**Background**

Makers of truck cranes, man lifts and solar trackers need a compact unit that carries a load, turns it slowly without end stops, and holds it when the motor stops. We want an enclosed worm slew drive that bolts between their base and their load.

**Goals**

- Turn 9 kN m at 1 rpm from a motor giving at most 280 N m. Duty: one turn, then ten minutes' rest.
- Hold 65 kN m at rest without power.
- Carry 120 kN m of tilt, 850 kN axially or 350 kN radially, each alone.
- Output backlash when new: 0.15° at most.
- Regreasing without unbolting the drive.

**Constraints**

- Base: flat seat 330 to 400 mm across, 20 M16 bolts on a 365.1 mm circle.
- Load: flat seat 430 to 515 mm across, 20 M16 bolts on a 479.4 mm circle.
- Customers enter both sets of bolts from their own side, so the drive supplies the threads.
- Motor: SAE J744 A two-bolt flange, pilot 82.55 mm, M10 bolts 106.4 mm apart; SAE J499 6B 1 inch splined shaft, standing 40 to 56 mm from its flange.
- At most 140 mm between the mounting faces and 620 × 700 mm in plan, without the motor. Hoses need a clear centre of 280 mm.
- Mass at most 125 kg.
- Outdoors, -15 to +70 °C, IP65.
- 2,000 a year, at a factory cost aim of €1,500.
- We run a general machine shop with gear cutting, multi-axis milling, turning, grinding, broaching, sheet cutting, welding, heat treatment and painting. Regular suppliers cover bar, plate, forgings, rolled rings, castings, extrusions, sintered parts, plastics, rubber, plating, bearings, hydraulics and fasteners.

## Design

## What the loads become inside

I size for 11 to 14% more than the brief: 10 kN m turning, 72.3 kN m holding, 135.6 kN m tilt, 970 kN axial and 390 kN radial. With the wheel's pitch radius at 256 mm:

- Worm thrust when turning: 10 kN m / 0.256 m = 39 kN.
- Worm thrust when holding: 72.3 / 0.256 = 282 kN, taken as 283 kN, in either direction.
- Worst needle bearing: half the parting force, 283 × tan 14.5° / 2 = 36.6 kN, plus the thrust's couple, 283 × 26.5 / 223 = 33.6 kN. Together 70 kN.
- Worst ball under tilt: 4 × 135.6 kN m / (56 × 0.422 m × sin 45°) = 32.5 kN.

The base's bolt circle is the smaller one, so the inner ring stands still and the outer ring turns. Teeth on the outside of that ring leave the centre free for hoses.

## Holding 65 kN m in 140 mm of height

| Choice | Taken | Rejected, and why |
|---|---|---|
| Worm shape | Hourglass, about six teeth in mesh | Cylindrical, about two teeth: 254 kN / 2 over a tooth 8.26 × 34 mm is 450 MPa, about the shear yield of tempered steel. Doubling the module makes the wheel over 1 m across; halving the tooth count as well takes the lead angle past 9°, and the worm no longer locks |
| Thread starts | One, lead angle about 5.4° | Two: 10.7°, above a greased friction angle at rest of about 8°, so the load would drive the worm |
| Bearing | One four-point row of 22 mm balls | Two such rows add at least 22 mm to a height of 126 mm and pass 140 mm |
| Output flange | Separate top plate | In one with the wheel, its 522 mm rim would start 22 mm above the teeth, where a 100 mm hob needs about 30 mm to run out |
| Housing | Iron casting | Welded pan, tube and ribs: many joints in the thrust path, and welding labour on 2,000 units against the cost aim |

With 102 teeth, one worm turn moves the output 3.53°.

## The worm and its thrust path

The worm's waist follows the wheel. Its root there is 44.3 mm and its crest 60 mm. The thread grows to 64 mm and no further, because it must slide through the 65 mm needle bearings.

Thrust passes from a shoulder through a roller thrust bearing, a shim and a cap's spigot into four M12 screws. Class 12.9 gives 4 × 84.3 mm² × 970 MPa = 327 kN of proof load. Class 8.8 would break at 4 × 84.3 × 800 = 270 kN.

The tube is only 93 mm high, to stay between the mounting faces. The cap screws therefore sit towards its wider 128 mm direction, 25° off it.

## One row of balls for every load

Each raceway is a pointed arch of 11.5 mm arcs that touches the ball at 45°, so one row takes thrust, radial load and tilt. Spacers keep the balls from rubbing. They cost four balls: 60 would fit without them, 56 with them.

Balls and spacers enter through a 25 mm hole in the inner ring, which a pinned plug then closes. The base bolts pass through the housing floor into the inner ring and clamp both, so tilt and lift do not hang on iron threads.

## Keeping the iron light

The floor is 46 mm thick only under the inner ring. Below the wheel it is 22 mm, and two back ribs tie the tube's ends to the hub. Filling the pan down to the base face would add about 17 kg, more than the mass limit leaves.

## Materials and processes at 2,000 a year

| Piece | Material | Process, and what it asks |
|---|---|---|
| Housing | Ductile iron EN-GJS-600-3 | Sand cast, stress relieved, machined; parted through the worm's axis, drafts of 1.5° and 3°, 4 mm of stock |
| Inner ring | 42CrMo4 | Rolled ring, turned, raceway induction hardened and ground; threads kept clear of the hard layer |
| Worm wheel | 42CrMo4 | Rolled ring, turned, hobbed, raceway hardened and ground; teeth open at both ends |
| Top plate | S355 | Rolled ring, turned, zinc plated and painted; smooth rim for the seal |
| Worm | 33CrMoV12-9 | Bar tempered to a yield of at least 900 MPa, turned, thread milled on five axes, broached, nitrided, ground; chip room behind the spline |
| Caps | 42CrMo4 | Sand cast, tempered, machined; one casting serves both ends |
| Filling plug | 42CrMo4 | Turned, drilled and milled; left soft |
| Spacers | PA6 | Injection moulded; parted at the widest line |
| Shims | Spring steel | Laser cut, ground from 0.6 to 1.4 mm in 0.02 mm steps |
| Lip seals | NBR | Compression moulded as endless rings |

The cost aim decides two things here: both caps share a casting, and the wheel's teeth stay tempered, which avoids hardening and grinding 102 teeth. Nitriding suits the worm because it needs no quench after the thread is cut.

Holding sets the metal of the housing and the worm. At 65 kN m, by estimate, the housing carries 225 MPa and the worm's waist up to 584 MPa. Cranes and man lifts ask about 1.5 against yield, because a break would let the load swing free. A softer iron of 250 MPa would leave 1.1, and 31CrMoV9 at 800 MPa would leave 1.4. EN-GJS-600-3 yields at 340 MPa even in the tube's thick walls, which gives 340 / 225 = 1.5. The worm's steel gives 900 / 584 = 1.5; its bar is tempered hotter than it is later nitrided, so the core keeps its strength.

Bought parts are the balls, two NK 65/25 needle bearings, two 89308 thrust bearings, the shaft seal, O-rings, screws, plug pin and five grease nipples.

## Water out, grease in

Two lip seals close 7 mm gaps, one at the top plate's rim and one at the wheel's bore. A shaft seal closes the motor end and O-rings the fixed joints. The lips face outward, so spent grease can lift them and leave. Three nipples in the tube feed the mesh and the thrust rollers. One in the bore and one under the top plate feed the balls.

## Building it around the worm

1. Press the needle bearings into the tube, slide the worm through and lay the floor O-ring.
2. Seal the inner ring, nest it in the wheel, feed in balls and spacers, plug and pin the hole, then fit the two raceway nipples.
3. Lower this ring into the housing. Its helical teeth wind into the worm, which is still free to slide. Fit four M10 screws.
4. Fit the thrust bearings, centre the worm on the wheel and pick each shim by depth.
5. Fit the caps, outer seal, top plate and remaining nipples, then grease.

## Check against the brief

| Target | Verdict |
|---|---|
| 9 kN m from 280 N m | Met by calculation, even at 10 kN m: 39 kN × 26.5 mm × tan(5.4° + 7.1°) = 229 N m at a friction of 0.12, plus a few for the bearings |
| 1 rpm duty | To be tested. About 1.5 kW lost for 60 s warms 113 kg of metal by 2 K; repeated turns average 1.5 kW / 11 = 140 W, which base and air must carry off |
| Hold 65 kN m | To be tested. At 65 kN m the housing and the worm's waist keep 1.5 against yield, by estimate. At 72.3 kN m: thrust bearing 283 of 365 kN, cap screws 283 of 327 kN, needle bearing 70 of 98 kN. The screws' sum leaves out prying by the cap, which must still be worked out. Bearing ratings to be confirmed by the supplier |
| Tilt, axial, radial | To be tested. Full tilt presses the balls with an estimated 4,000 MPa, against 4,200 allowed by ISO 76 |
| Backlash 0.15° | Not shown yet: nominally 0.4 / 256 rad = 0.09°. The limit is 0.67 mm at the pitch circle, so the tolerances of teeth, thread and centres and the bearings' play must be summed against the 0.27 mm left |
| Height 140 mm | Met: 126 mm |
| Plan 620 × 700 mm | Met: 550 × 630 mm, over the nipples |
| Clear centre 280 mm | Met: 311 mm inside the bore nipple |
| Mass 125 kg | Met by estimate: the parts' volumes give about 113 kg; to be weighed |
| IP65, -15 to +70 °C | To be tested; NBR and PA6 suit the range |
| Regreasing in place | Met through the tube and bore nipples; the fifth needs a matching hole in the load's flange |
| Mounting and motor faces | Met: flat seats 326 to 404 mm and 427 to 520 mm, 20 M16 threads on each circle; pilot bore 82.6 mm, M10 threads 106.4 mm apart; a 56 mm shaft ends 42 mm into the socket, which is wide enough for it to a depth of 44 mm |
| 2,000 a year | Not shown. Milling the worms' threads alone takes about 2,000 × 8 h = 16,000 machine hours, or four machines on two shifts, which have yet to be found |
| €1,500 | Not costed. The cast housing, shared cap casting and tempered teeth serve it; the stronger housing iron and worm steel work against it |

Weak spots that stay open:
- The housing's inside corners carry more than the 225 MPa above and may give locally, and its iron stretches only 1 to 3% before it breaks. Their stress must be worked out before release, and their radii enlarged if it passes yield. The holding test therefore has strain gauges in these corners and is repeated at -15 °C.
- Self-locking relies on friction. Under vibration, or with people aloft, the motor needs a brake. None is in the model, so the buyer must be asked to fit one.
- Milling the worm's thread takes an estimated eight hours, because we have no machine that generates hourglass threads. This is the largest threat to the cost aim, and the worm's strong steel may lengthen it. A trial thread must be timed, and its cost set against a supplier who can generate it, before the process is fixed.
- The base joint relies on friction: at full preload 20 × 135 kN × 0.15 = 405 kN radially, and 405 kN × 0.183 m = 74 kN m. Holding 65 kN m takes about 119 kN in every bolt, and a torque wrench may leave less, so a closer tightening method or dowels must be settled. The customer's bolts must be class 12.9, which the buyer has yet to agree.

design.py (build123d, millimetres) builds the pieces and their assembly, and ends with product, the parts list, where each made piece names the folder of its shop programs. Its other words: bodies: what moves as one, the first standing still; joins: how the copies of a body hold; joints: a tree, each at 0 in the pose drawn; couples: gears, screws, belts and cables; order: each copy with the way it comes from, and how far; show: about six seconds of the product at work; stands: false if it is held, hung or bolted down; mounted: what a wall, door or bench holds; planet: wheels on a carrier; part_of: the larger machine; carries: the load of its use; yearly: how many are made in a year; spec: the ratings, loads, sizes and flows of such a product.

FILE: design.py
"""Enclosed worm slew drive, 17 inch class, 102:1."""
import math

from build123d import *


# Rings: z is the slewing axis, heights count from the fixed face
HEIGHT = 126
BORE = 324
FLOOR_Z = 46
INNER_D, INNER_TOP = 419, 94
WHEEL_BORE, PLATE_D = 425, 522
WHEEL_Z, TEETH_TOP, WHEEL_TOP = 50, 84, 116  # the load's threads end above the teeth
SKIRT_BORE, SKIRT_Z, COLLAR_D = 502, 106, 501.8  # the plate's skirt centres on the wheel's collar
REGISTER_D, REGISTER_OD, REGISTER_TOP, REGISTER_PLAY = 404, 422, 52, 0.1  # a lip on the floor centres the inner ring
EDGE, BREAK = 1, 0.4  # chamfers on the rings, and on the other cut edges that a hand meets
LEAD_IN, SKIRT_LEAD, TOOTH_LEAD = 20, 7, 5  # degrees under a seal; lengths on the skirt and the teeth's ends
BOLTS, BOLT_D, BOLT_CLEAR, BOLT_DEPTH = 20, 16, 17.5, 32  # ISO 261 M16, ISO 273 clearance
LOAD_CIRCLE = 479.4
BASE_CIRCLE, BASE_D = 365.1, 406
PLATE_SCREW_ANGLES = (81, 243, 333)
HOUSING_SCREW_ANGLES = (9, 99, 189, 279)
PORT_ANGLE, PORT_D = 99, 20
PORT_DEPTH, PORT_REACH = 46, 31  # the ways from the plate's extra hole to the balls
BORE_NIPPLE_ANGLE = 153

# Four-point raceway
RACE_D, RACE_Z = 422, 72
BALLS, BALL_D = 56, 22  # graded to the ground rings, which sets the play
TRAIN_GAP = 1.6  # degrees that the bunched train leaves free, just enough to let the last ball in
BALL_STEP = (360 - TRAIN_GAP) / BALLS
ROLLING_D = BALL_D * math.cos(math.radians(45))
ORBIT = (1 + ROLLING_D / RACE_D) / 2  # turns of the ball train in one turn of the wheel
SPIN = ORBIT * (RACE_D / ROLLING_D - 1)  # and of a ball within the train
ARCH_R, ARCH_OFFSET = 11.5, 0.34
SPACER_D, SPACER_L, SPACER_HOLE, SPACER_PLAY = 19, 6, 10, 0.01  # the track guides the spacer's rim
BALL_AT = RACE_D / 2 * math.sin(math.radians(BALL_STEP / 2))  # from a spacer's middle
PLUG_ANGLE, PLUG_D, PLUG_L, PLUG_PLAY, PLUG_RELIEF = 333, 25, 46, 0.03, 0.3
PLUG_MOUTH, PULLER_D, PULLER_DEPTH = 29, 6, 8  # the O-ring's lead-in, and a thread to set and draw the plug by
PIN_D, PIN_L, PIN_R, PIN_SET, PIN_DEPTH, PIN_SEAT, PIN_CLEAR = 8, 40, 180, 42.5, 44, 7.98, 8.1
RING_WALL = (RACE_D - BORE) / 2

# Helical wheel and single-start, right-hand hourglass worm
TEETH, MODULE, PRESSURE, HELIX, SHIFT, BACKLASH = 102, 5, 14.5, 5, 0.3, 0.4
HELIX_COS = math.cos(math.radians(HELIX))
PITCH_R = TEETH * MODULE / 2 / HELIX_COS
ROOT_R = PITCH_R + (SHIFT - 1.25) * MODULE
TIP_R = ROOT_R + math.pi * MODULE / 2  # stub teeth, half a pitch deep, leave the worm a root of 44
THROAT_R, GROOVE_R = ROOT_R + MODULE / 4, TIP_R + MODULE / 4  # the worm's crest and root, from the wheel's centre
WORM_D, WORM_TURNS, THREAD_END, THREAD_ROOT = 64, 7, 46, 2.1  # six teeth in mesh; the thread passes through the needle bearings
NECK_D, NECK_START, NECK_END = 54, 52, 60
JOURNAL_D, JOURNAL_START = 64.98, 90  # g5, the needles' raceway
STUB_D, STUB_END = 39.98, 146  # g6
WORM_NOSE, NOSE_D, NOSE_LEAD = 180, 32, 3
SPLINES, SPLINE_MAJOR, SPLINE_MINOR, SPLINE_W, SPLINE_L = 6, 25.4, 21.6, 6.35, 38  # SAE J499 6B, 1 inch
SPLINE_PLAY, SOCKET_MOUTH = 0.1, 28  # the 60 degree mouth leads the shaft in and takes the grinder's centre
SOCKET_DRILL, SOCKET_DEPTH, CHIP_ROOM_D, CHIP_ROOM_W = 20, 46, 26, 6  # for motor shafts that stand 40 to 56 from their flange

# Housing: the worm lies along x
CENTRES, WORM_Z = 282.5, 70
PAN_R, PAN_Z, RIM_Z, PAN_ROUND = 275, 22, 117, 26
CHAMBER_R, HUB_R, TROUGH_R, TROUGH_Z, TROUGH_ROUND = 262, 215, 256, 44, 8  # the floor under the trough carries the worm's thrust to the hub
DRAFT, DEEP_DRAFT, BLEND, STOCK = 1.5, 3, 8, 4
RIM_R = round(PAN_R - (RIM_Z - WORM_Z) * math.tan(math.radians(DRAFT)), 1)
TUBE_END, BOSS_START, TAPER_START = 166, 114, 92
BELLY_R, BELLY_DROP = 42.5, 13.5
END_SPOT_D = 130  # the cutter that faces the tube's ends
RIB_X, RIB_W, RIB_Z, RIB_KNEE, RIB_END = 158, 14, 3, 184, 110
CORE_D, NEEDLE_SEAT, END_BORE = 70, 77.97, 79  # the seat is N7; the end bore clears the turning thrust washer
TUBE_NIPPLE_X = 137  # over the thrust rollers: the grease leaves through the needles

# Caps
CAP_T, CAP_HALF, CAP_R, CAP_CORNER, FLANK = 28, 46.5, 64, 5, 18
CAP_CIRCLE, CAP_SCREW_ANGLES = 104, (25, 155, 205, 335)
PILOT_D, PILOT_DEPTH, MOTOR_BOLTS, MOTOR_BOLT_D = 82.6, 8, 106.4, 10  # SAE J744 A two-bolt flange, pilot 82.55
SPIGOT_D, SPIGOT_L = 78.94, 18
SHIM_T, SHIM_D = 1, 78.5  # ground from 0.6 to 1.4 in steps of 0.02, to centre the worm and take out its end play

# Seals
OUTER_SEAT_D, OUTER_SEAT_Z = 536, 110
INNER_SEAT_D, INNER_SEAT_Z = 411, 89
FOOT_GROOVE_W, FOOT_GROOVE_DEPTH = 2.5, 2
# Free section across the 7 gap, from the seat: the groove squeezes the foot by 0.5, the lip bends back by 1.2
LIP_SECTION = [(-1.4, 0), (3, 0), (3, 3.2), (8.2, 8), (8.2, 9), (7.4, 9), (3, 6), (-0.2, 6), (-0.2, 3), (-1.4, 3)]
SHAFT_SEAL_D, SHAFT_SEAL_OD, SHAFT_SEAL_W, SHAFT_SEAL_Z = 35, 52, 7, 3
CAP_HOLE = 38
CAP_RING, CAP_REBATE_D, CAP_REBATE_DEPTH = (78, 2), 84.2, 1.5
FLOOR_RING, PLATE_RING, RING_GROOVE_W, RING_GROOVE_DEPTH, PLATE_RING_Z = (392, 3), (505, 3), 4, 2.3, 111
PLUG_RING, PLUG_GROOVE_W, PLUG_GROOVE_X = (22, 2), 3, 167  # short of the pin's hole

# Worm bearings. Holding 72.3 kN m puts 283 kN on one thrust bearing and 70 kN on one needle bearing
NEEDLE_BORE, NEEDLE_OD, NEEDLE_W, NEEDLE_X = 65, 78, 25, 99  # NK 65/25, static rating 98 kN
NEEDLES, NEEDLE_D, NEEDLE_L, NEEDLE_PLAY = 32, 4, 17, 0.04
THRUST_BORE, THRUST_OD, THRUST_T, WASHER_T, WASHER_BORE = 40, 78, 22, 7.5, 42  # 89308, static rating 365 kN
ROLLERS_OD, ROLLERS_BORE = 75, 45
SHIM_X = TUBE_END - SPIGOT_L - SHIM_T
SHOULDER_X = SHIM_X - THRUST_T
END_BORE_DEPTH = TUBE_END - NEEDLE_X - NEEDLE_W

# ISO 4762 screws: thread, length, head, key, clearance hole, counterbore and its depth, tapped depth
PLATE_SCREW = dict(d=6, length=16, head=10, key=5, clear=8, bore=11, sink=6.2, tap=15)  # its holes are tapped M8 to jack the plate off
CAP_SCREW = dict(d=12, length=40, head=18, key=10, clear=13, bore=19, sink=12.5, tap=28)  # class 12.9, 125 N m: 327 kN of proof load a cap
HOUSING_SCREW = dict(d=10, length=50, head=16, key=8, clear=12, bore=18, sink=12, tap=20)  # ISO 273 coarse: the lip alone locates
PITCH = {6: 1, 8: 1, 10: 1.5, 12: 1.75, 16: 2}

# Grease nipples, DIN 71412 A M8x1
NIPPLE_D, NIPPLE_THREAD, NIPPLE_AF, NIPPLE_H, NIPPLE_TAP, GREASE_WAY = 8, 5.5, 9, 10.5, 7.5, 4
NIPPLE_SPOT, TUBE_SINK, BORE_SINK, BORE_SPOT_DEPTH, PORT_SINK = 15, 2, 4, 3.7, 3  # seats that leave the heads free
TUBE_NIPPLES = [(-TUBE_NIPPLE_X, CAP_R), (0, BELLY_R + BELLY_DROP), (TUBE_NIPPLE_X, CAP_R)]


def groove(r, z, outward, upward):
    return [(r, z), (r + outward, z), (r + outward, z + upward), (r, z + upward)]


# Turned profiles, as (r, z)
CHAMBER = [(BORE / 2 + EDGE, 0), (BORE / 2, EDGE), (BORE / 2, REGISTER_TOP), (CHAMBER_R, REGISTER_TOP), (CHAMBER_R, OUTER_SEAT_Z),
           (OUTER_SEAT_D / 2, OUTER_SEAT_Z), (OUTER_SEAT_D / 2, RIM_Z - BREAK), (OUTER_SEAT_D / 2 + BREAK, RIM_Z)]
RING_SEAT = [(BORE / 2 - EDGE, FLOOR_Z - EDGE - BREAK), (BORE / 2 + BREAK, FLOOR_Z), (REGISTER_D / 2, FLOOR_Z),
             (REGISTER_D / 2, REGISTER_TOP - EDGE / 2), (REGISTER_D / 2 + EDGE, REGISTER_TOP + EDGE / 2), (BORE / 2 - EDGE, REGISTER_TOP + EDGE / 2)]
BASE_EDGE = [(BASE_D / 2 - 2 * EDGE, -EDGE), (BASE_D / 2 + EDGE, -EDGE), (BASE_D / 2 + EDGE, 2 * EDGE)]
RIM_EDGE = [(RIM_R - 2 * BREAK, RIM_Z + BREAK), (RIM_R, RIM_Z - BREAK), (CENTRES, RIM_Z - BREAK), (CENTRES, RIM_Z + BREAK)]  # runs out over the tube
WHEEL_ROOM = groove(REGISTER_OD / 2, FLOOR_Z, CHAMBER_R - REGISTER_OD / 2, REGISTER_TOP + EDGE - FLOOR_Z)
FLOOR_GROOVE = groove((sum(FLOOR_RING) - RING_GROOVE_W) / 2, FLOOR_Z, RING_GROOVE_W, -RING_GROOVE_DEPTH)
PLATE_GROOVE = groove(COLLAR_D / 2, PLATE_RING_Z - RING_GROOVE_W / 2, RING_GROOVE_DEPTH, RING_GROOVE_W)
OUTER_FOOT_GROOVE = groove(OUTER_SEAT_D / 2 - EDGE, OUTER_SEAT_Z, EDGE + FOOT_GROOVE_DEPTH, FOOT_GROOVE_W)
INNER_FOOT_GROOVE = groove(INNER_SEAT_D / 2 + EDGE, INNER_SEAT_Z, -EDGE - FOOT_GROOVE_DEPTH, FOOT_GROOVE_W)
COLLAR = [(COLLAR_D / 2, TEETH_TOP), (COLLAR_D / 2, WHEEL_TOP - 2 * EDGE), (COLLAR_D / 2 - EDGE, WHEEL_TOP)]
TOOTH_END = [(TIP_R - TOOTH_LEAD, WHEEL_Z), (TIP_R, WHEEL_Z + TOOTH_LEAD)]
WAIST_END = math.sqrt(THROAT_R**2 - (CENTRES - WORM_D / 2) ** 2)
WORM_BODY = [(WORM_D / 2, WAIST_END), (WORM_D / 2, THREAD_END), (NECK_D / 2, NECK_START), (NECK_D / 2, NECK_END)]
WORM_JOURNAL = [(JOURNAL_D / 2, JOURNAL_START), (JOURNAL_D / 2, SHOULDER_X - 2 * EDGE), ((JOURNAL_D - EDGE) / 2, SHOULDER_X)]
WORM_STUB = [(STUB_D / 2, SHOULDER_X), (STUB_D / 2, STUB_END - EDGE), (STUB_D / 2 - EDGE, STUB_END)]
WORM_SEAL_LAND = [(SHAFT_SEAL_D / 2, STUB_END), (SHAFT_SEAL_D / 2, WORM_NOSE - NOSE_LEAD), (NOSE_D / 2, WORM_NOSE)]

UP = (Align.CENTER, Align.CENTER, Align.MIN)
DOWN = (Align.CENTER, Align.CENTER, Align.MAX)
WORM_PLANE = Plane((0, -CENTRES, WORM_Z), x_dir=(0, 1, 0), z_dir=(1, 0, 0))
ENDS = [WORM_PLANE.location, WORM_PLANE.location * Rot(180, 0, 0)]
CAP_FACES = [end * Pos(0, 0, TUBE_END) for end in ENDS]
PLUG_FACE = Pos(BORE / 2, 0, 0) * Rot(0, -90, 0)
BOLT_ANGLES = [360 * k / BOLTS for k in range(BOLTS)]


def tan(degrees):
    return math.tan(math.radians(degrees))


def polar(r, degrees):
    return Vector(r, 0).rotate(Axis.Z, degrees)


def on_circle(d, angles, z, down=False):
    return [Pos(polar(d / 2, a)) * Pos(0, 0, z) * Rot(180 * down, 0, 0) for a in angles]


def radial(r, angle):
    """A place in the plane of the balls that faces the axis."""
    return Rot(0, 0, angle) * Pos(r, 0, RACE_Z) * Rot(0, -90, 0)


def under_tube(x, r):
    return Pos(x, -CENTRES - r, WORM_Z) * Rot(90, 0, 0)


def turned(*points):
    with BuildPart() as body:
        with BuildSketch(Plane.XZ):
            Polygon(*points, align=None)
        revolve(axis=Axis.Z)
    return body.part


def drilled(d, depth):
    return turned((0, 0), (d / 2, 0), (d / 2, -depth), (0, -depth - d / 2 * tan(31)))


def countersink(d):
    """Breaks the mouth of a hole under z = 0."""
    return turned((0, 0), (d / 2 + BREAK, 0), (0, -d / 2 - BREAK))


def drill_depth(d, depth):
    return depth + 3 * PITCH[d]


def tapped(d, depth):
    """A blind tapped hole under z = 0, with its core hole."""
    core, end = (d - PITCH[d]) / 2, drill_depth(d, depth)
    return turned((0, 0), (d / 2, 0), (d / 2, -depth), (core, -depth), (core, -end), (0, -end - core * tan(31)))


def raceway(stock=0):
    """The ball track's section: four arcs that touch the ball at 45 degrees."""
    with BuildSketch(Plane.XZ) as track:
        with Locations((RACE_D / 2, RACE_Z)):
            Rectangle(2 * ARCH_R, 2 * ARCH_R)
        for u, v in ((1, 1), (-1, 1), (-1, -1), (1, -1)):
            with Locations((RACE_D / 2 + u * ARCH_OFFSET, RACE_Z + v * ARCH_OFFSET)):
                Circle(ARCH_R - stock, mode=Mode.INTERSECT)
    return track.sketch.face()


def tube_section(belly=False):
    """Round sides, straight flanks and arched ends; x points to the wheel."""
    side = polar(CAP_HALF, 90 - FLANK)
    corner = polar(CAP_R, 90 - FLANK - math.degrees(math.acos(CAP_HALF / CAP_R)))
    low_side, low, bottom = Vector(-side.X, side.Y), Vector(-corner.X, corner.Y), -CAP_R
    if belly:
        lean = 90 + math.degrees(math.asin((CAP_HALF - BELLY_R) / BELLY_DROP))
        low_side, low, bottom = polar(CAP_HALF, lean), polar(BELLY_R, lean) - (BELLY_DROP, 0), -BELLY_R - BELLY_DROP
    with BuildSketch() as section:
        with BuildLine():
            Line(corner, side)
            ThreePointArc(side, (0, CAP_HALF), low_side)
            Line(low_side, low)
            mirror(about=Plane.XZ)
            ThreePointArc(corner, (CAP_R, 0), (corner.X, -corner.Y))
            ThreePointArc(low, (bottom, 0), (low.X, -low.Y))
        make_face()
        fillet([v for v in section.vertices() if math.isclose(v.center().length, CAP_R)], CAP_CORNER)
    return section.face()


def housing_casting():
    """Pan and solid tube, parted through the worm's axis, with stock on the faces to be machined."""
    slope, top, foot = tan(DRAFT), RIM_Z + STOCK, BASE_D / 2
    reach, taper = TUBE_END + CAP_T, (CAP_R - BELLY_R - BELLY_DROP) / (BOSS_START - TAPER_START)
    with BuildPart() as boss:
        Cone(CAP_R - BOSS_START * taper, CAP_R + (reach - BOSS_START) * taper, reach, align=UP)
        extrude(tube_section(), reach, dir=(0, 0, 1), mode=Mode.INTERSECT)
        fillet(boss.faces().filter_by(GeomType.CONE).edges().filter_by(lambda e: e.bounding_box().min.Z > 1), BLEND / 2)
    with BuildPart() as ribs:
        with BuildSketch(Plane.XY.offset(WORM_Z)):
            with GridLocations(2 * RIB_X, 0, 2, 1):
                Rectangle(RIB_W, 2 * (CENTRES + STOCK))
        extrude(amount=-WORM_Z, taper=DRAFT)
        with BuildSketch(Plane.YZ):
            Polygon((-CENTRES, WORM_Z), (-CENTRES, WORM_Z - BELLY_R), (-RIB_KNEE, RIB_Z), (-RIB_END, RIB_Z), (-RIB_END, WORM_Z), align=None)
        extrude(amount=TUBE_END, both=True, mode=Mode.INTERSECT)
    with BuildPart() as casting:
        extrude(WORM_PLANE * tube_section(belly=True), reach, both=True)
        with Locations(*ENDS):
            add(boss.part)
        with BuildSketch(Plane.YZ) as pan:
            Polygon((0, -STOCK), (foot - STOCK * slope, -STOCK), (foot + PAN_Z * slope, PAN_Z),
                    (PAN_R - (WORM_Z - PAN_Z) * tan(DEEP_DRAFT), PAN_Z), (PAN_R, WORM_Z),
                    (PAN_R - (top - WORM_Z) * slope, top), (0, top), align=None)
            fillet(pan.vertices().group_by(Axis.Y)[1].sort_by(Axis.X)[0], TROUGH_ROUND)
            fillet([v for v in pan.vertices() if v.X > TROUGH_R and v.Y < top], PAN_ROUND)
        drum = revolve(axis=Axis.Z)
        fillet(casting.edges(Select.NEW), BLEND)
        Box(2 * TUBE_END, 4 * PAN_R, 4 * PAN_R, mode=Mode.INTERSECT)  # tube and blend end at the caps
        add(drum)
        add(ribs.part)
    return casting.part


def pan_hollow():
    """The cored inside of the pan, before machining."""
    slope, top, floor, lip, bore = tan(DEEP_DRAFT), RIM_Z + STOCK, FLOOR_Z + STOCK, REGISTER_TOP + STOCK, BORE / 2 - STOCK
    with BuildPart() as hollow:
        with BuildSketch(Plane.YZ) as section:
            Polygon((0, -STOCK), (bore - (floor + STOCK) * slope, -STOCK), (bore, floor), (BASE_CIRCLE / 2, floor),
                    (REGISTER_D / 2, lip), (HUB_R, lip), (HUB_R + (lip - TROUGH_Z) * slope, TROUGH_Z), (TROUGH_R, TROUGH_Z),
                    (TROUGH_R + (top - TROUGH_Z) * slope, top), (0, top), align=None)
            fillet(section.vertices().group_by(Axis.Y)[1], TROUGH_ROUND)
        revolve(axis=Axis.Z)
    return hollow.part


def grease_port(sink, depth):
    """Spot face, thread and way for a nipple, under z = 0."""
    with BuildPart() as port:
        Cylinder(NIPPLE_SPOT / 2, sink, align=DOWN)
        Cylinder(GREASE_WAY / 2, depth, align=DOWN)
        with Locations((0, 0, -sink)):
            add(tapped(NIPPLE_D, NIPPLE_TAP))
    return port.part


def screw_hole(screw, depth):
    return turned((0, 0), (screw["bore"] / 2 + BREAK, 0), (screw["bore"] / 2, -BREAK), (screw["bore"] / 2, -screw["sink"]),
                  (screw["clear"] / 2, -screw["sink"]), (screw["clear"] / 2, -depth), (0, -depth))


def ring_section(bore, d, bottom, top):
    """A ring's section with its four edges broken."""
    a, b = bore / 2, d / 2
    return [(a, bottom + EDGE), (a + EDGE, bottom), (b - EDGE, bottom), (b, bottom + EDGE),
            (b, top - EDGE), (b - EDGE, top), (a + EDGE, top), (a, top - EDGE)]


def make_housing():
    with BuildPart() as housing:
        add(housing_casting())
        add(pan_hollow(), mode=Mode.SUBTRACT)
        split(bisect_by=Plane.XY)
        split(bisect_by=Plane.XY.offset(RIM_Z), keep=Keep.BOTTOM)
        add(turned((0, 0), *CHAMBER, (0, RIM_Z)), mode=Mode.SUBTRACT)
        for cut in (RING_SEAT, WHEEL_ROOM, FLOOR_GROOVE, OUTER_FOOT_GROOVE, BASE_EDGE, RIM_EDGE):
            add(turned(*cut), mode=Mode.SUBTRACT)
        with Locations(on_circle(BASE_CIRCLE, BOLT_ANGLES, 0)):
            Cylinder(BOLT_CLEAR / 2, FLOOR_Z, align=UP, mode=Mode.SUBTRACT)
            add(countersink(BOLT_CLEAR), mode=Mode.SUBTRACT)
        with Locations(on_circle(BASE_CIRCLE, HOUSING_SCREW_ANGLES, 0, down=True)):
            add(screw_hole(HOUSING_SCREW, FLOOR_Z), mode=Mode.SUBTRACT)
        with Locations(WORM_PLANE):
            Cylinder(CORE_D / 2, 2 * TUBE_END, mode=Mode.SUBTRACT)
        with Locations(CAP_FACES):
            Cylinder(END_SPOT_D / 2, CAP_T, align=UP, mode=Mode.SUBTRACT)
            Cylinder(NEEDLE_SEAT / 2, TUBE_END - NEEDLE_X, align=DOWN, mode=Mode.SUBTRACT)
            Cylinder(END_BORE / 2, END_BORE_DEPTH, align=DOWN, mode=Mode.SUBTRACT)
            Cylinder(CAP_REBATE_D / 2, CAP_REBATE_DEPTH, align=DOWN, mode=Mode.SUBTRACT)
            with Locations(on_circle(CAP_CIRCLE, CAP_SCREW_ANGLES, 0)):
                add(tapped(CAP_SCREW["d"], CAP_SCREW["tap"]), mode=Mode.SUBTRACT)
        for x, r in TUBE_NIPPLES:
            with Locations(under_tube(x, r)):
                add(grease_port(TUBE_SINK, r - WORM_D / 2), mode=Mode.SUBTRACT)
    return housing.part


def make_inner_ring():
    with BuildPart() as ring:
        add(turned(*inner_ring_section()))
        add(turned(*INNER_FOOT_GROOVE), mode=Mode.SUBTRACT)
        revolve(raceway(), Axis.Z, mode=Mode.SUBTRACT)
        with Locations(on_circle(BASE_CIRCLE, BOLT_ANGLES, FLOOR_Z, down=True)):
            add(tapped(BOLT_D, BOLT_DEPTH), mode=Mode.SUBTRACT)
        with Locations(on_circle(BASE_CIRCLE, HOUSING_SCREW_ANGLES, FLOOR_Z, down=True)):
            add(tapped(HOUSING_SCREW["d"], HOUSING_SCREW["tap"]), mode=Mode.SUBTRACT)
        with Locations(radial(BORE / 2 - EDGE, BORE_NIPPLE_ANGLE)):
            add(drilled(NIPPLE_SPOT, BORE_SPOT_DEPTH), mode=Mode.SUBTRACT)
            add(drilled(GREASE_WAY, RING_WALL), mode=Mode.SUBTRACT)
        with Locations(radial(BORE / 2 + BORE_SINK, BORE_NIPPLE_ANGLE)):
            add(tapped(NIPPLE_D, NIPPLE_TAP), mode=Mode.SUBTRACT)
        with Locations(radial(BORE / 2 - EDGE, PLUG_ANGLE)):
            Cylinder(PLUG_D / 2, RING_WALL, align=DOWN, mode=Mode.SUBTRACT)
            Cone(0, PLUG_MOUTH / 2 + EDGE, PLUG_MOUTH / 2 + EDGE, align=DOWN, mode=Mode.SUBTRACT)
        with Locations(on_circle(2 * PIN_R, [PLUG_ANGLE], FLOOR_Z, down=True)):
            add(drilled(PIN_SEAT, PIN_DEPTH), mode=Mode.SUBTRACT)
    return ring.part


def inner_ring_section():
    spigot, shoulder = REGISTER_D - REGISTER_PLAY, REGISTER_TOP + EDGE
    plain = ring_section(BORE, spigot, FLOOR_Z, INNER_TOP)
    seat = [(INNER_D / 2, INNER_SEAT_Z), (INNER_SEAT_D / 2, INNER_SEAT_Z), (INNER_SEAT_D / 2, INNER_TOP)]
    return plain[:4] + [(spigot / 2, shoulder), (INNER_D / 2, shoulder)] + seat + plain[6:]


def tooth_flank(side, tip=TIP_R, backlash=BACKLASH):
    """Three points of an involute flank, from root to tip."""
    pressure = math.atan(tan(PRESSURE) / HELIX_COS)
    thick = MODULE * (math.pi / 2 + 2 * SHIFT * tan(PRESSURE)) / HELIX_COS - backlash
    points = []
    for r in (ROOT_R, PITCH_R, tip):
        roll = math.acos(PITCH_R * math.cos(pressure) / r)
        half = thick / 2 / PITCH_R + math.tan(pressure) - pressure - math.tan(roll) + roll
        points.append((r, side * math.degrees(half)))
    return points


def make_worm_wheel():
    twist, step, width = math.degrees(tan(HELIX) / PITCH_R), 360 / TEETH, TEETH_TOP - WHEEL_Z
    left, right = ([polar(r, a - twist * (WORM_Z - WHEEL_Z)) for r, a in tooth_flank(side)] for side in (-1, 1))
    with BuildLine() as tooth:
        ThreePointArc(*left)
        RadiusArc(left[-1], right[-1], -TIP_R)
        ThreePointArc(*right)
        RadiusArc(right[0], left[0].rotate(Axis.Z, step), -ROOT_R)
    with BuildSketch(Plane.XY.offset(WHEEL_Z)) as teeth:
        make_face([edge.rotate(Axis.Z, k * step) for k in range(TEETH) for edge in tooth.edges()])
    with BuildPart() as wheel:
        add(Solid.extrude_linear_with_rotation(teeth.sketch.face(), (0, 0, WHEEL_Z), (0, 0, width), twist * width))
        add(turned(TOOTH_END[0], (TIP_R + EDGE, WHEEL_Z), (TIP_R + EDGE, WHEEL_Z + TOOTH_LEAD + EDGE)), mode=Mode.SUBTRACT)
        add(turned((0, TEETH_TOP), *COLLAR, (0, WHEEL_TOP)))
        Cylinder(WHEEL_BORE / 2, HEIGHT, align=UP, mode=Mode.SUBTRACT)
        chamfer(wheel.edges(Select.LAST).filter_by(GeomType.CIRCLE), EDGE)
        revolve(raceway(), Axis.Z, mode=Mode.SUBTRACT)
        with Locations(on_circle(LOAD_CIRCLE, BOLT_ANGLES, WHEEL_TOP)):
            add(tapped(BOLT_D, BOLT_DEPTH), mode=Mode.SUBTRACT)
        with Locations(on_circle(LOAD_CIRCLE, PLATE_SCREW_ANGLES, WHEEL_TOP)):
            add(tapped(PLATE_SCREW["d"], PLATE_SCREW["tap"]), mode=Mode.SUBTRACT)
        with Locations(on_circle(LOAD_CIRCLE, [PORT_ANGLE], WHEEL_TOP)):
            add(grease_port(PORT_SINK, PORT_DEPTH), mode=Mode.SUBTRACT)
        with Locations(radial(RACE_D / 2, PORT_ANGLE)):
            Cylinder(GREASE_WAY / 2, PORT_REACH, align=DOWN, mode=Mode.SUBTRACT)
    return wheel.part


def top_plate_section():
    inside = [(WHEEL_BORE / 2, WHEEL_TOP), (SKIRT_BORE / 2, WHEEL_TOP), *ring_section(SKIRT_BORE, PLATE_D, SKIRT_Z, HEIGHT)[:2]]
    lead = [(PLATE_D / 2 - SKIRT_LEAD * tan(LEAD_IN), SKIRT_Z), (PLATE_D / 2, SKIRT_Z + SKIRT_LEAD)]
    return inside + lead + ring_section(WHEEL_BORE, PLATE_D, WHEEL_TOP, HEIGHT)[4:]


def make_top_plate():
    with BuildPart() as plate:
        add(turned(*top_plate_section()))
        add(turned(*PLATE_GROOVE), mode=Mode.SUBTRACT)
        with Locations(on_circle(LOAD_CIRCLE, BOLT_ANGLES, HEIGHT)):
            Hole(BOLT_CLEAR / 2)
            add(countersink(BOLT_CLEAR), mode=Mode.SUBTRACT)
        with Locations(on_circle(LOAD_CIRCLE, [PORT_ANGLE], HEIGHT)):
            Hole(PORT_D / 2)
            add(countersink(PORT_D), mode=Mode.SUBTRACT)
        with Locations(on_circle(LOAD_CIRCLE, PLATE_SCREW_ANGLES, HEIGHT)):
            add(screw_hole(PLATE_SCREW, HEIGHT - WHEEL_TOP), mode=Mode.SUBTRACT)
    return plate.part


def make_worm():
    """The groove is the wheel's own tooth, swung about the wheel's centre by one pitch in each turn: the flanks touch along lines."""
    half = WORM_BODY + WORM_JOURNAL + WORM_STUB
    left, right = ([polar(-r, a) for r, a in tooth_flank(side, GROOVE_R, backlash=0)] for side in (-1, 1))
    with BuildSketch(Plane.XZ) as tooth:
        with BuildLine():
            ThreePointArc(*left)
            Line(left[-1], right[-1])
            ThreePointArc(*right)
            Line(right[0], left[0])
        make_face()
        fillet(tooth.vertices().group_by(Axis.X)[0], THREAD_ROOT)
    with BuildPart() as worm:
        with BuildSketch(Plane.YZ):
            with BuildLine():
                Polyline(*half, *WORM_SEAL_LAND, (0, WORM_NOSE), (0, -STUB_END), *[(r, -z) for r, z in reversed(half)])
                ThreePointArc(half[0], (CENTRES - THROAT_R, 0), (WORM_D / 2, -WAIST_END))
            make_face()
        revolve(axis=Axis.Z)
        for start in range(-180 * WORM_TURNS, 180 * WORM_TURNS, 360):
            loft([Rot(0, 0, a + 180) * Pos(CENTRES, 0, 0) * Rot(0, a / TEETH, 0) * tooth.sketch.face()
                  for a in range(start, start + 361, 15)], mode=Mode.SUBTRACT)
        with BuildSketch(Plane.XY.offset(WORM_NOSE)):
            add(spline_section())
        extrude(amount=-SPLINE_L, mode=Mode.SUBTRACT)
        with Locations((0, 0, WORM_NOSE - SPLINE_L)):
            Cylinder(CHIP_ROOM_D / 2, CHIP_ROOM_W, align=DOWN, mode=Mode.SUBTRACT)
        with Locations((0, 0, WORM_NOSE)):
            Cylinder(SOCKET_DRILL / 2, SOCKET_DEPTH, align=DOWN, mode=Mode.SUBTRACT)
            Cone(0, SOCKET_MOUTH / 2, SOCKET_MOUTH / 2 / tan(30), align=DOWN, mode=Mode.SUBTRACT)
        with Locations((0, 0, WORM_NOSE - SOCKET_DEPTH)):
            Cone(0, SOCKET_DRILL / 2, SOCKET_DRILL / 2 * tan(20), align=DOWN, mode=Mode.SUBTRACT)
    return worm.part


def spline_section():
    with BuildSketch() as section:
        with PolarLocations(SPLINE_MINOR / 2, SPLINES):
            Rectangle(SPLINE_W, SPLINE_W + SPLINE_PLAY)
        Circle((SPLINE_MINOR + SPLINE_PLAY) / 2)
        Circle((SPLINE_MAJOR + SPLINE_PLAY) / 2, mode=Mode.INTERSECT)
        fillet(section.vertices().sort_by_distance((0, 0, 0))[2 * SPLINES:], EDGE / 2)
    return section.face()


def make_far_cap():
    with BuildPart() as cap:
        extrude(tube_section(), CAP_T, dir=(0, 0, 1))
        chamfer(cap.edges().group_by(Axis.Z)[-1], BREAK)
        Cylinder(SPIGOT_D / 2, SPIGOT_L, align=DOWN)
        chamfer(cap.edges().sort_by(Axis.Z)[0], EDGE / 2)
        with Locations(on_circle(CAP_CIRCLE, CAP_SCREW_ANGLES, CAP_T)):
            add(screw_hole(CAP_SCREW, CAP_T), mode=Mode.SUBTRACT)
    return cap.part


def make_motor_cap():
    with BuildPart() as cap:
        add(make_far_cap())
        with Locations((0, 0, CAP_T)):
            Hole(CAP_HOLE / 2)
            Hole(SHAFT_SEAL_OD / 2, CAP_T - SHAFT_SEAL_Z)
            Hole(PILOT_D / 2, PILOT_DEPTH)
            Cone(PILOT_D / 2, PILOT_D / 2 + BREAK, BREAK, align=DOWN, mode=Mode.SUBTRACT)
        with Locations((0, 0, CAP_T - PILOT_DEPTH)):
            Cone(SHAFT_SEAL_OD / 2, SHAFT_SEAL_OD / 2 + EDGE * tan(LEAD_IN), EDGE, align=DOWN, mode=Mode.SUBTRACT)
        with Locations(on_circle(MOTOR_BOLTS, (0, 180), CAP_T)):
            Hole(MOTOR_BOLT_D / 2)
            add(countersink(MOTOR_BOLT_D), mode=Mode.SUBTRACT)
    return cap.part


def make_filling_plug():
    """It lies along x, with z = 0 in the plane of the balls; its unhardened end stands a little behind the raceway."""
    with BuildPart() as plug:
        with Locations(PLUG_FACE):
            Cylinder((PLUG_D - PLUG_PLAY) / 2, PLUG_L, align=DOWN)
            add(tapped(PULLER_D, PULLER_DEPTH), mode=Mode.SUBTRACT)
        with BuildSketch(Plane.YZ.offset(PLUG_GROOVE_X)):
            Circle(PLUG_D / 2)
            Circle(PLUG_RING[0] / 2, mode=Mode.SUBTRACT)
        extrude(amount=PLUG_GROOVE_W, mode=Mode.SUBTRACT)
        revolve(Pos(0, 0, -RACE_Z) * raceway(-PLUG_RELIEF), Axis.Z, mode=Mode.SUBTRACT)
        with Locations((PIN_R, 0)):
            Hole(PIN_CLEAR / 2)
    return plug.part


def make_spacer():
    with BuildPart() as spacer:
        Cone(SPACER_D / 2, (SPACER_D - SPACER_L * tan(DRAFT)) / 2, SPACER_L / 2, align=UP)
        with Locations((0, 0, BALL_AT)):
            Sphere(BALL_D / 2 + SPACER_PLAY, mode=Mode.SUBTRACT)
        mirror(about=Plane.XY)
        Hole(SPACER_HOLE / 2)
    return spacer.part


def make_shim():
    with BuildPart() as shim:
        Cylinder(SHIM_D / 2, SHIM_T, align=UP)
        Hole(WASHER_BORE / 2)
    return shim.part


def make_outer_lip_seal():
    return turned(*[(OUTER_SEAT_D / 2 - across, z) for across, z in LIP_SECTION])


def make_inner_lip_seal():
    return turned(*[(INNER_SEAT_D / 2 + across, z) for across, z in LIP_SECTION])


# Bought parts
def make_needle_bearing():
    with BuildPart() as bearing:
        Cylinder(NEEDLE_OD / 2, NEEDLE_W, align=UP)
        chamfer(bearing.edges().filter_by(GeomType.CIRCLE), EDGE)
        Hole((NEEDLE_BORE + NEEDLE_D) / 2)
        with Locations((0, 0, NEEDLE_W / 2)):
            Cylinder(NEEDLE_BORE / 2 + NEEDLE_D, NEEDLE_L + 2 * EDGE, mode=Mode.SUBTRACT)
            with PolarLocations((NEEDLE_BORE + NEEDLE_PLAY + NEEDLE_D) / 2, NEEDLES):
                Cylinder(NEEDLE_D / 2, NEEDLE_L)
    return bearing.part


def make_thrust_washer(bore=WASHER_BORE):
    with BuildPart() as washer:
        Cylinder(THRUST_OD / 2, WASHER_T, align=UP)
        Hole(bore / 2)
        fillet(washer.edges().group_by(Axis.Z)[0], EDGE)
    return washer.part


def make_thrust_bearing():
    with BuildPart() as bearing:
        with Locations((0, 0, THRUST_T / 2)):
            Cylinder(ROLLERS_OD / 2, THRUST_T - 2 * WASHER_T)
            Hole(ROLLERS_BORE / 2)
        add(make_thrust_washer(THRUST_BORE))
    return bearing.part


def make_shaft_seal():
    a, b, w = SHAFT_SEAL_D / 2, SHAFT_SEAL_OD / 2, SHAFT_SEAL_W
    return turned((a + 1.5, 0), (b, 0), (b, w - 0.7), (b - 0.6, w), (b - 2.4, w), (b - 2.4, 2), (a + 2.6, 2),
                  (a + 2.6, 6.6), (a + 1.6, 6.6), (a, 5), (a + 1.5, 1.4), (a, 0.7), (a, 0.3))


def make_o_ring(bore, cord):
    with BuildPart() as ring:
        Torus((bore + cord) / 2, cord / 2)
    return ring.part


def make_ball():
    with BuildPart() as ball:
        Sphere(BALL_D / 2)
    return ball.part


def make_plug_pin():
    with BuildPart() as pin:
        Cylinder(PIN_D / 2, PIN_L, align=DOWN)
        chamfer(pin.edges().filter_by(GeomType.CIRCLE), 0.6)
        with Locations((0, 0, -PIN_L)):
            Cylinder(2.5, 8, align=UP, mode=Mode.SUBTRACT)  # M5, to pull it by
    return pin.part


def make_screw(d, length, head, key, **hole):
    with BuildPart() as screw:
        Cylinder(d / 2, length, align=DOWN)
        Cylinder(head / 2, d, align=UP)
        rims = screw.edges().filter_by(GeomType.CIRCLE).sort_by(Axis.Z)
        chamfer([rims[0], rims[-1]], 0.6)
        with BuildSketch(Plane.XY.offset(d)):
            RegularPolygon(key / 2, 6, major_radius=False)
        extrude(amount=-0.55 * d, mode=Mode.SUBTRACT)
    return screw.part


def make_grease_nipple():
    with BuildPart() as nipple:
        Cylinder(NIPPLE_D / 2, NIPPLE_THREAD, align=DOWN)
        chamfer(nipple.edges().group_by(Axis.Z)[0], 0.6)
        with BuildSketch():
            RegularPolygon(NIPPLE_AF / 2, 6, major_radius=False, rotation=30)
        extrude(amount=3)
        add(turned((0, 3), (3, 3), (2.45, 4.4), (2.45, 5.8), (3.25, 6.8), (3.25, 7.9), (1.6, NIPPLE_H), (0, NIPPLE_H)))
        with Locations((0, 0, NIPPLE_H)):
            Hole(1, 0.5)
            Sphere(0.9, align=DOWN)  # the ball that closes it
        with Locations((0, 0, 3)):
            Cylinder(1.25, NIPPLE_H, align=DOWN, mode=Mode.SUBTRACT)
    return nipple.part


AXIS_HEIGHT = CENTRES + CAP_R - TUBE_SINK + NIPPLE_H
POSE = Pos(0, 0, AXIS_HEIGHT) * Rot(90, 0, 0) * Pos(0, 0, -WORM_Z)
BALL_ANGLES = [TRAIN_GAP / 2 + k * BALL_STEP for k in range(BALLS)]
SPACER_ANGLES = [a + BALL_STEP / 2 for a in BALL_ANGLES]

if __name__ == "__main__":
    ball, spacer, shim, nipple = make_ball(), make_spacer(), make_shim(), make_grease_nipple()
    needle_bearing, thrust_bearing, thrust_washer = make_needle_bearing(), make_thrust_bearing(), make_thrust_washer()
    cap_ring = make_o_ring(SPIGOT_D, CAP_RING[1])
    plate_screw, cap_screw, housing_screw = (make_screw(**s) for s in (PLATE_SCREW, CAP_SCREW, HOUSING_SCREW))
    flip = Rot(180, 0, 0)
    track = POSE * Rot(0, 0, PLUG_ANGLE)
    between = Pos(polar(RACE_D / 2, BALL_STEP / 2).X, 0, RACE_Z) * Rot(90, 0, 0)
    ends = [POSE * end for end in ENDS]
    caps = [POSE * face for face in CAP_FACES]
    plate_screws = on_circle(LOAD_CIRCLE, PLATE_SCREW_ANGLES, HEIGHT - PLATE_SCREW["sink"])
    cap_screws = on_circle(CAP_CIRCLE, CAP_SCREW_ANGLES, CAP_T - CAP_SCREW["sink"])
    housing_screws = on_circle(BASE_CIRCLE, HOUSING_SCREW_ANGLES, HOUSING_SCREW["sink"], down=True)
    nipples = [*[under_tube(x, r - TUBE_SINK) for x, r in TUBE_NIPPLES], radial(BORE / 2 + BORE_SINK, BORE_NIPPLE_ANGLE),
               *on_circle(LOAD_CIRCLE, [PORT_ANGLE], WHEEL_TOP - PORT_SINK)]
    assembly = Compound(children=[
        POSE * make_housing(),  # Housing-1
        POSE * make_inner_ring(),  # Inner ring-1
        POSE * make_worm_wheel(),  # Worm wheel-1
        POSE * make_top_plate(),  # Top plate-1
        POSE * ENDS[0] * make_worm(),  # Worm-1
        caps[0] * make_motor_cap(),  # Motor cap-1
        caps[1] * make_far_cap(),  # Far cap-1
        track * Pos(0, 0, RACE_Z) * make_filling_plug(),  # Filling plug-1
        track * Pos(PIN_R, 0, FLOOR_Z + PIN_SET) * make_plug_pin(),  # Plug pin-1
        *[track * Rot(0, 0, a) * Pos(RACE_D / 2, 0, RACE_Z) * ball for a in BALL_ANGLES],  # Ball
        *[track * Rot(0, 0, a) * between * spacer for a in SPACER_ANGLES],  # Spacer
        *[end * Pos(0, 0, NEEDLE_X) * needle_bearing for end in ends],  # Needle bearing
        *[end * Pos(0, 0, SHOULDER_X) * thrust_bearing for end in ends],  # Thrust bearing
        *[end * Pos(0, 0, SHIM_X) * flip * thrust_washer for end in ends],  # Thrust bearing washer
        *[end * Pos(0, 0, SHIM_X) * shim for end in ends],  # Shim
        POSE * Pos(0, 0, OUTER_SEAT_Z) * make_outer_lip_seal(),  # Outer lip seal-1
        POSE * Pos(0, 0, INNER_SEAT_Z) * make_inner_lip_seal(),  # Inner lip seal-1
        caps[0] * Pos(0, 0, SHAFT_SEAL_Z + SHAFT_SEAL_W) * flip * make_shaft_seal(),  # Shaft seal-1
        *[place * Pos(0, 0, -CAP_REBATE_DEPTH / 2) * cap_ring for place in caps],  # Cap O-ring
        POSE * Pos(0, 0, FLOOR_Z - RING_GROOVE_DEPTH / 2) * make_o_ring(*FLOOR_RING),  # Floor O-ring-1
        POSE * Pos(0, 0, PLATE_RING_Z) * make_o_ring(COLLAR_D + RING_GROOVE_DEPTH - PLATE_RING[1], PLATE_RING[1]),  # Plate O-ring-1
        POSE * radial(PLUG_GROOVE_X + PLUG_GROOVE_W / 2, PLUG_ANGLE) * make_o_ring(*PLUG_RING),  # Plug O-ring-1
        *[POSE * place * plate_screw for place in plate_screws],  # Plate screw
        *[cap * place * cap_screw for cap in caps for place in cap_screws],  # Cap screw
        *[POSE * place * housing_screw for place in housing_screws],  # Housing screw
        *[POSE * place * nipple for place in nipples],  # Grease nipple
    ])


def copies(name, first, last):
    return [f"{name}-{k}" for k in range(first, last + 1)]


def put(names, way, travel, **more):
    return {"put": names if isinstance(names, list) else [names], "from": way, "travel": travel, **more}


FRONT, BACK, RIGHT, LEFT, BELOW = [0, -1, 0], [0, 1, 0], [1, 0, 0], [-1, 0, 0], [0, 0, -1]
SLEW_AT, WORM_AT = [0, 0, AXIS_HEIGHT], [0, 0, AXIS_HEIGHT - CENTRES]
ONE_BALL = list((POSE * radial(RACE_D / 2, PLUG_ANGLE + BALL_ANGLES[0])).position)
PLUG_WAY, NIPPLE_WAY = ([v.X, 0, v.Y] for v in (polar(-1, PLUG_ANGLE), polar(-1, BORE_NIPPLE_ANGLE)))
BEARING_STEEL = {"material": "bearing steel 100Cr6", "finish": "ground steel"}
THRUST_BEARING = {"bought": "cylindrical roller thrust bearing 89308, 40 x 78 x 22", **BEARING_STEEL}
# Spacers and balls go through the filling hole in turn and are pushed round the track
TRAIN = sorted([*zip(BALL_ANGLES, copies("Ball", 1, BALLS)), *zip(SPACER_ANGLES, copies("Spacer", 1, BALLS))], reverse=True)
FILLING = [put(name, PLUG_WAY, 80, turn={"at": SLEW_AT, "axis": BACK, "angle": a}) for a, name in TRAIN]

product = {
    "name": "Enclosed worm slew drive, 17 inch",
    "yearly": 2000,
    "pieces": {
        "Housing": {"folder": "housing", "material": "ductile iron EN-GJS-600-3", "finish": "#1650a8 paint"},
        "Inner ring": {"folder": "inner_ring", "material": "alloy steel 42CrMo4", "finish": "black paint"},
        "Worm wheel": {"folder": "worm_wheel", "material": "alloy steel 42CrMo4", "finish": "black paint"},
        "Top plate": {"folder": "top_plate", "material": "structural steel S355", "finish": "black paint"},
        "Worm": {"folder": "worm", "material": "nitriding steel 33CrMoV12-9", "finish": "blackened steel"},  # tempered to a yield of 900 MPa
        "Motor cap": {"folder": "motor_cap", "material": "alloy steel 42CrMo4", "finish": "black paint"},
        "Far cap": {"folder": "far_cap", "material": "alloy steel 42CrMo4", "finish": "black paint"},
        "Filling plug": {"folder": "filling_plug", "material": "alloy steel 42CrMo4", "finish": "black paint"},
        "Spacer": {"folder": "spacer", "material": "PA6", "finish": "white plastic"},
        "Shim": {"folder": "shim", "material": "spring steel", "finish": "steel"},
        "Outer lip seal": {"folder": "outer_lip_seal", "material": "rubber NBR", "finish": "black rubber"},
        "Inner lip seal": {"folder": "inner_lip_seal", "material": "rubber NBR", "finish": "black rubber"},
        "Ball": {"bought": f"BALL {BALL_D}"},
        "Needle bearing": {"bought": "needle roller bearing NK 65/25, 65 x 78 x 25", **BEARING_STEEL, "grams": 220},
        "Thrust bearing": {**THRUST_BEARING, "grams": 290},
        "Thrust bearing washer": {**THRUST_BEARING, "grams": 195},
        "Shaft seal": {"bought": "rotary shaft seal 35 x 52 x 7, type AS, nbr", "material": "rubber", "finish": "black rubber", "grams": 18},
        "Cap O-ring": {"bought": "ORING {}x{}".format(*CAP_RING)},
        "Floor O-ring": {"bought": "ORING {}x{}".format(*FLOOR_RING)},
        "Plate O-ring": {"bought": "ORING {}x{}".format(*PLATE_RING)},  # larger than its groove, so it stays in it
        "Plug O-ring": {"bought": "ORING {}x{}".format(*PLUG_RING)},
        "Plug pin": {"bought": "dowel pin with internal thread ISO 8735 8 m6 x 40", "material": "hardened steel, 60 HRC",
                     "finish": "ground steel", "grams": 14.5},
        # The screws go in with thread locker; the black ones are class 12.9 in zinc flake
        "Plate screw": {"bought": "ISO4762 M{d}x{length}".format(**PLATE_SCREW), "finish": "zinc steel"},
        "Cap screw": {"bought": "ISO4762 M{d}x{length} 12.9".format(**CAP_SCREW), "finish": "blackened steel"},
        "Housing screw": {"bought": "ISO4762 M{d}x{length}".format(**HOUSING_SCREW)},
        "Grease nipple": {"bought": "grease nipple M8x1, DIN 71412 A, straight", "material": "zinc steel", "finish": "zinc steel",
                          "grams": 4.4, "threads": [{"male": True, "d": NIPPLE_D, "pitch": PITCH[NIPPLE_D],
                                                     "from": [0, 0, -NIPPLE_THREAD], "to": [0, 0, 0]}]},
    },
    "bodies": {
        "frame": ["Housing-1"],
        "worm": ["Worm-1", *copies("Thrust bearing", 1, 2)],
        "wheel": ["Worm wheel-1", "Top plate-1", "Plate O-ring-1", "Grease nipple-5", *copies("Plate screw", 1, 3)],
        "balls": [*copies("Ball", 2, BALLS), *copies("Spacer", 1, BALLS)],
        "one ball": ["Ball-1"],
    },
    "joins": [
        ["Needle bearing-1", "Housing-1", "press"], ["Needle bearing-2", "Housing-1", "press"], ["Plug pin-1", "Inner ring-1", "press"],
        ["Shaft seal-1", "Motor cap-1", "press"], ["Outer lip seal-1", "Housing-1", "press"], ["Inner lip seal-1", "Inner ring-1", "press"],
    ],
    "joints": [
        {"name": "input", "type": "hinge", "on": "frame", "moves": "worm", "at": WORM_AT, "axis": RIGHT},
        {"name": "slew", "type": "hinge", "on": "frame", "moves": "wheel", "at": SLEW_AT, "axis": BACK},
        {"name": "orbit", "type": "hinge", "on": "frame", "moves": "balls", "at": SLEW_AT, "axis": BACK},
        {"name": "ball spin", "type": "hinge", "on": "balls", "moves": "one ball", "at": ONE_BALL, "axis": BACK},
    ],
    "couples": [
        # The worm's lead angle of 5 degrees holds the load at rest; under vibration the motor needs a brake
        {"follows": "slew", "drive": "input", "ratio": 1 / TEETH, "between": ["Worm wheel-1", "Worm-1"]},
        {"follows": "orbit", "drive": "slew", "ratio": ORBIT, "between": ["Ball-1", "Worm wheel-1"], "friction": True, "planet": True},
        {"follows": "ball spin", "drive": "slew", "ratio": SPIN, "between": ["Ball-1", "Worm wheel-1"], "friction": True, "planet": True},
    ],
    "order": [
        {"put": ["Housing-1"]},
        put("Needle bearing-1", RIGHT, 80),
        put("Needle bearing-2", LEFT, 80),
        put("Worm-1", RIGHT, 340),
        put("Floor O-ring-1", FRONT, 90),
        {"group": "plug", "steps": [{"put": ["Filling plug-1"]}, put("Plug O-ring-1", PLUG_WAY, 40)]},
        {"group": "slewing ring", "steps": [
            {"put": ["Inner ring-1"]},
            put("Inner lip seal-1", FRONT, 30),
            put("Worm wheel-1", BACK, 80),  # the lip trails
            *FILLING,
            put("@plug", PLUG_WAY, 60),
            put("Plug pin-1", BACK, 50),
            put("Grease nipple-4", NIPPLE_WAY, 30),
            put("Grease nipple-5", FRONT, 30)]},
        # The teeth wind into the worm, which is still free to slide to meet them
        put("@slewing ring", FRONT, 90, lead=2 * math.pi * PITCH_R / tan(HELIX), at=SLEW_AT),
        put(copies("Housing screw", 1, 4), BACK, 70),
        put(["Thrust bearing-1", "Thrust bearing washer-1"], RIGHT, 70),
        put(["Thrust bearing-2", "Thrust bearing washer-2"], LEFT, 70),
        put("Shim-1", RIGHT, 40),  # each is picked by its washer's depth, with the worm centred on the wheel
        put("Shim-2", LEFT, 40),
        {"group": "far end", "steps": [{"put": ["Far cap-1"]}, put("Cap O-ring-2", RIGHT, 30)]},
        put("@far end", LEFT, 40),
        put(copies("Cap screw", 5, 8), LEFT, 60),
        {"group": "motor end", "steps": [{"put": ["Motor cap-1"]}, put("Cap O-ring-1", LEFT, 30), put("Shaft seal-1", RIGHT, 40)]},
        put("@motor end", RIGHT, 40),
        put(copies("Cap screw", 1, 4), RIGHT, 60),
        put("Outer lip seal-1", FRONT, 30),
        {"group": "cover", "steps": [{"put": ["Top plate-1"]}, put("Plate O-ring-1", BACK, 20)]},
        put("@cover", FRONT, 40),
        put(copies("Plate screw", 1, 3), FRONT, 50),
        put(copies("Grease nipple", 1, 3), BELOW, 20),
    ],
    "show": [{"move": {"input": 90 * TEETH}, "seconds": 6, "steady": True}],
    "stands": False,
    "mounted": ["Housing-1"],  # the base's 20 bolts pass through it into the inner ring and clamp both
    "part_of": "truck crane or solar tracker",
    "carries": [{"on": ["Top plate-1"], "newtons": 970_000, "way": BACK}],
    "spec": {
        "size": [2 * PAN_R, HEIGHT, AXIS_HEIGHT + PAN_R], "grams": 113_000, "ip": 65,
        "work": [{"drive": "input", "by": "motor", "out": "slew", "travel": 360 / TEETH, "newtons": 10e6, "rated": 245e3}],
        "loads": [{"joint": "input", "newton_metres": 245}, {"joint": "slew", "newton_metres": 10_000},
                  {"joint": "slew", "newton_metres": 72_300},  # holding torque, at rest
                  {"on": "Worm wheel-1", "newtons": 390_000, "way": BELOW},
                  # The tilting moment, as a force on an arm of one metre
                  {"on": "Worm wheel-1", "newtons": 135_600, "way": BELOW, "at": [0, -1000, AXIS_HEIGHT]}],
        "mates": [["Top plate-1", f"PCD {LOAD_CIRCLE}"], ["Worm wheel-1", "M16"], ["Housing-1", f"PCD {BASE_CIRCLE}"],
                  ["Inner ring-1", "M16"], ["Motor cap-1", f"holes {MOTOR_BOLTS}"], ["Motor cap-1", "M10"],
                  ["Worm-1", "6B spline 1 inch"]],
    },
}
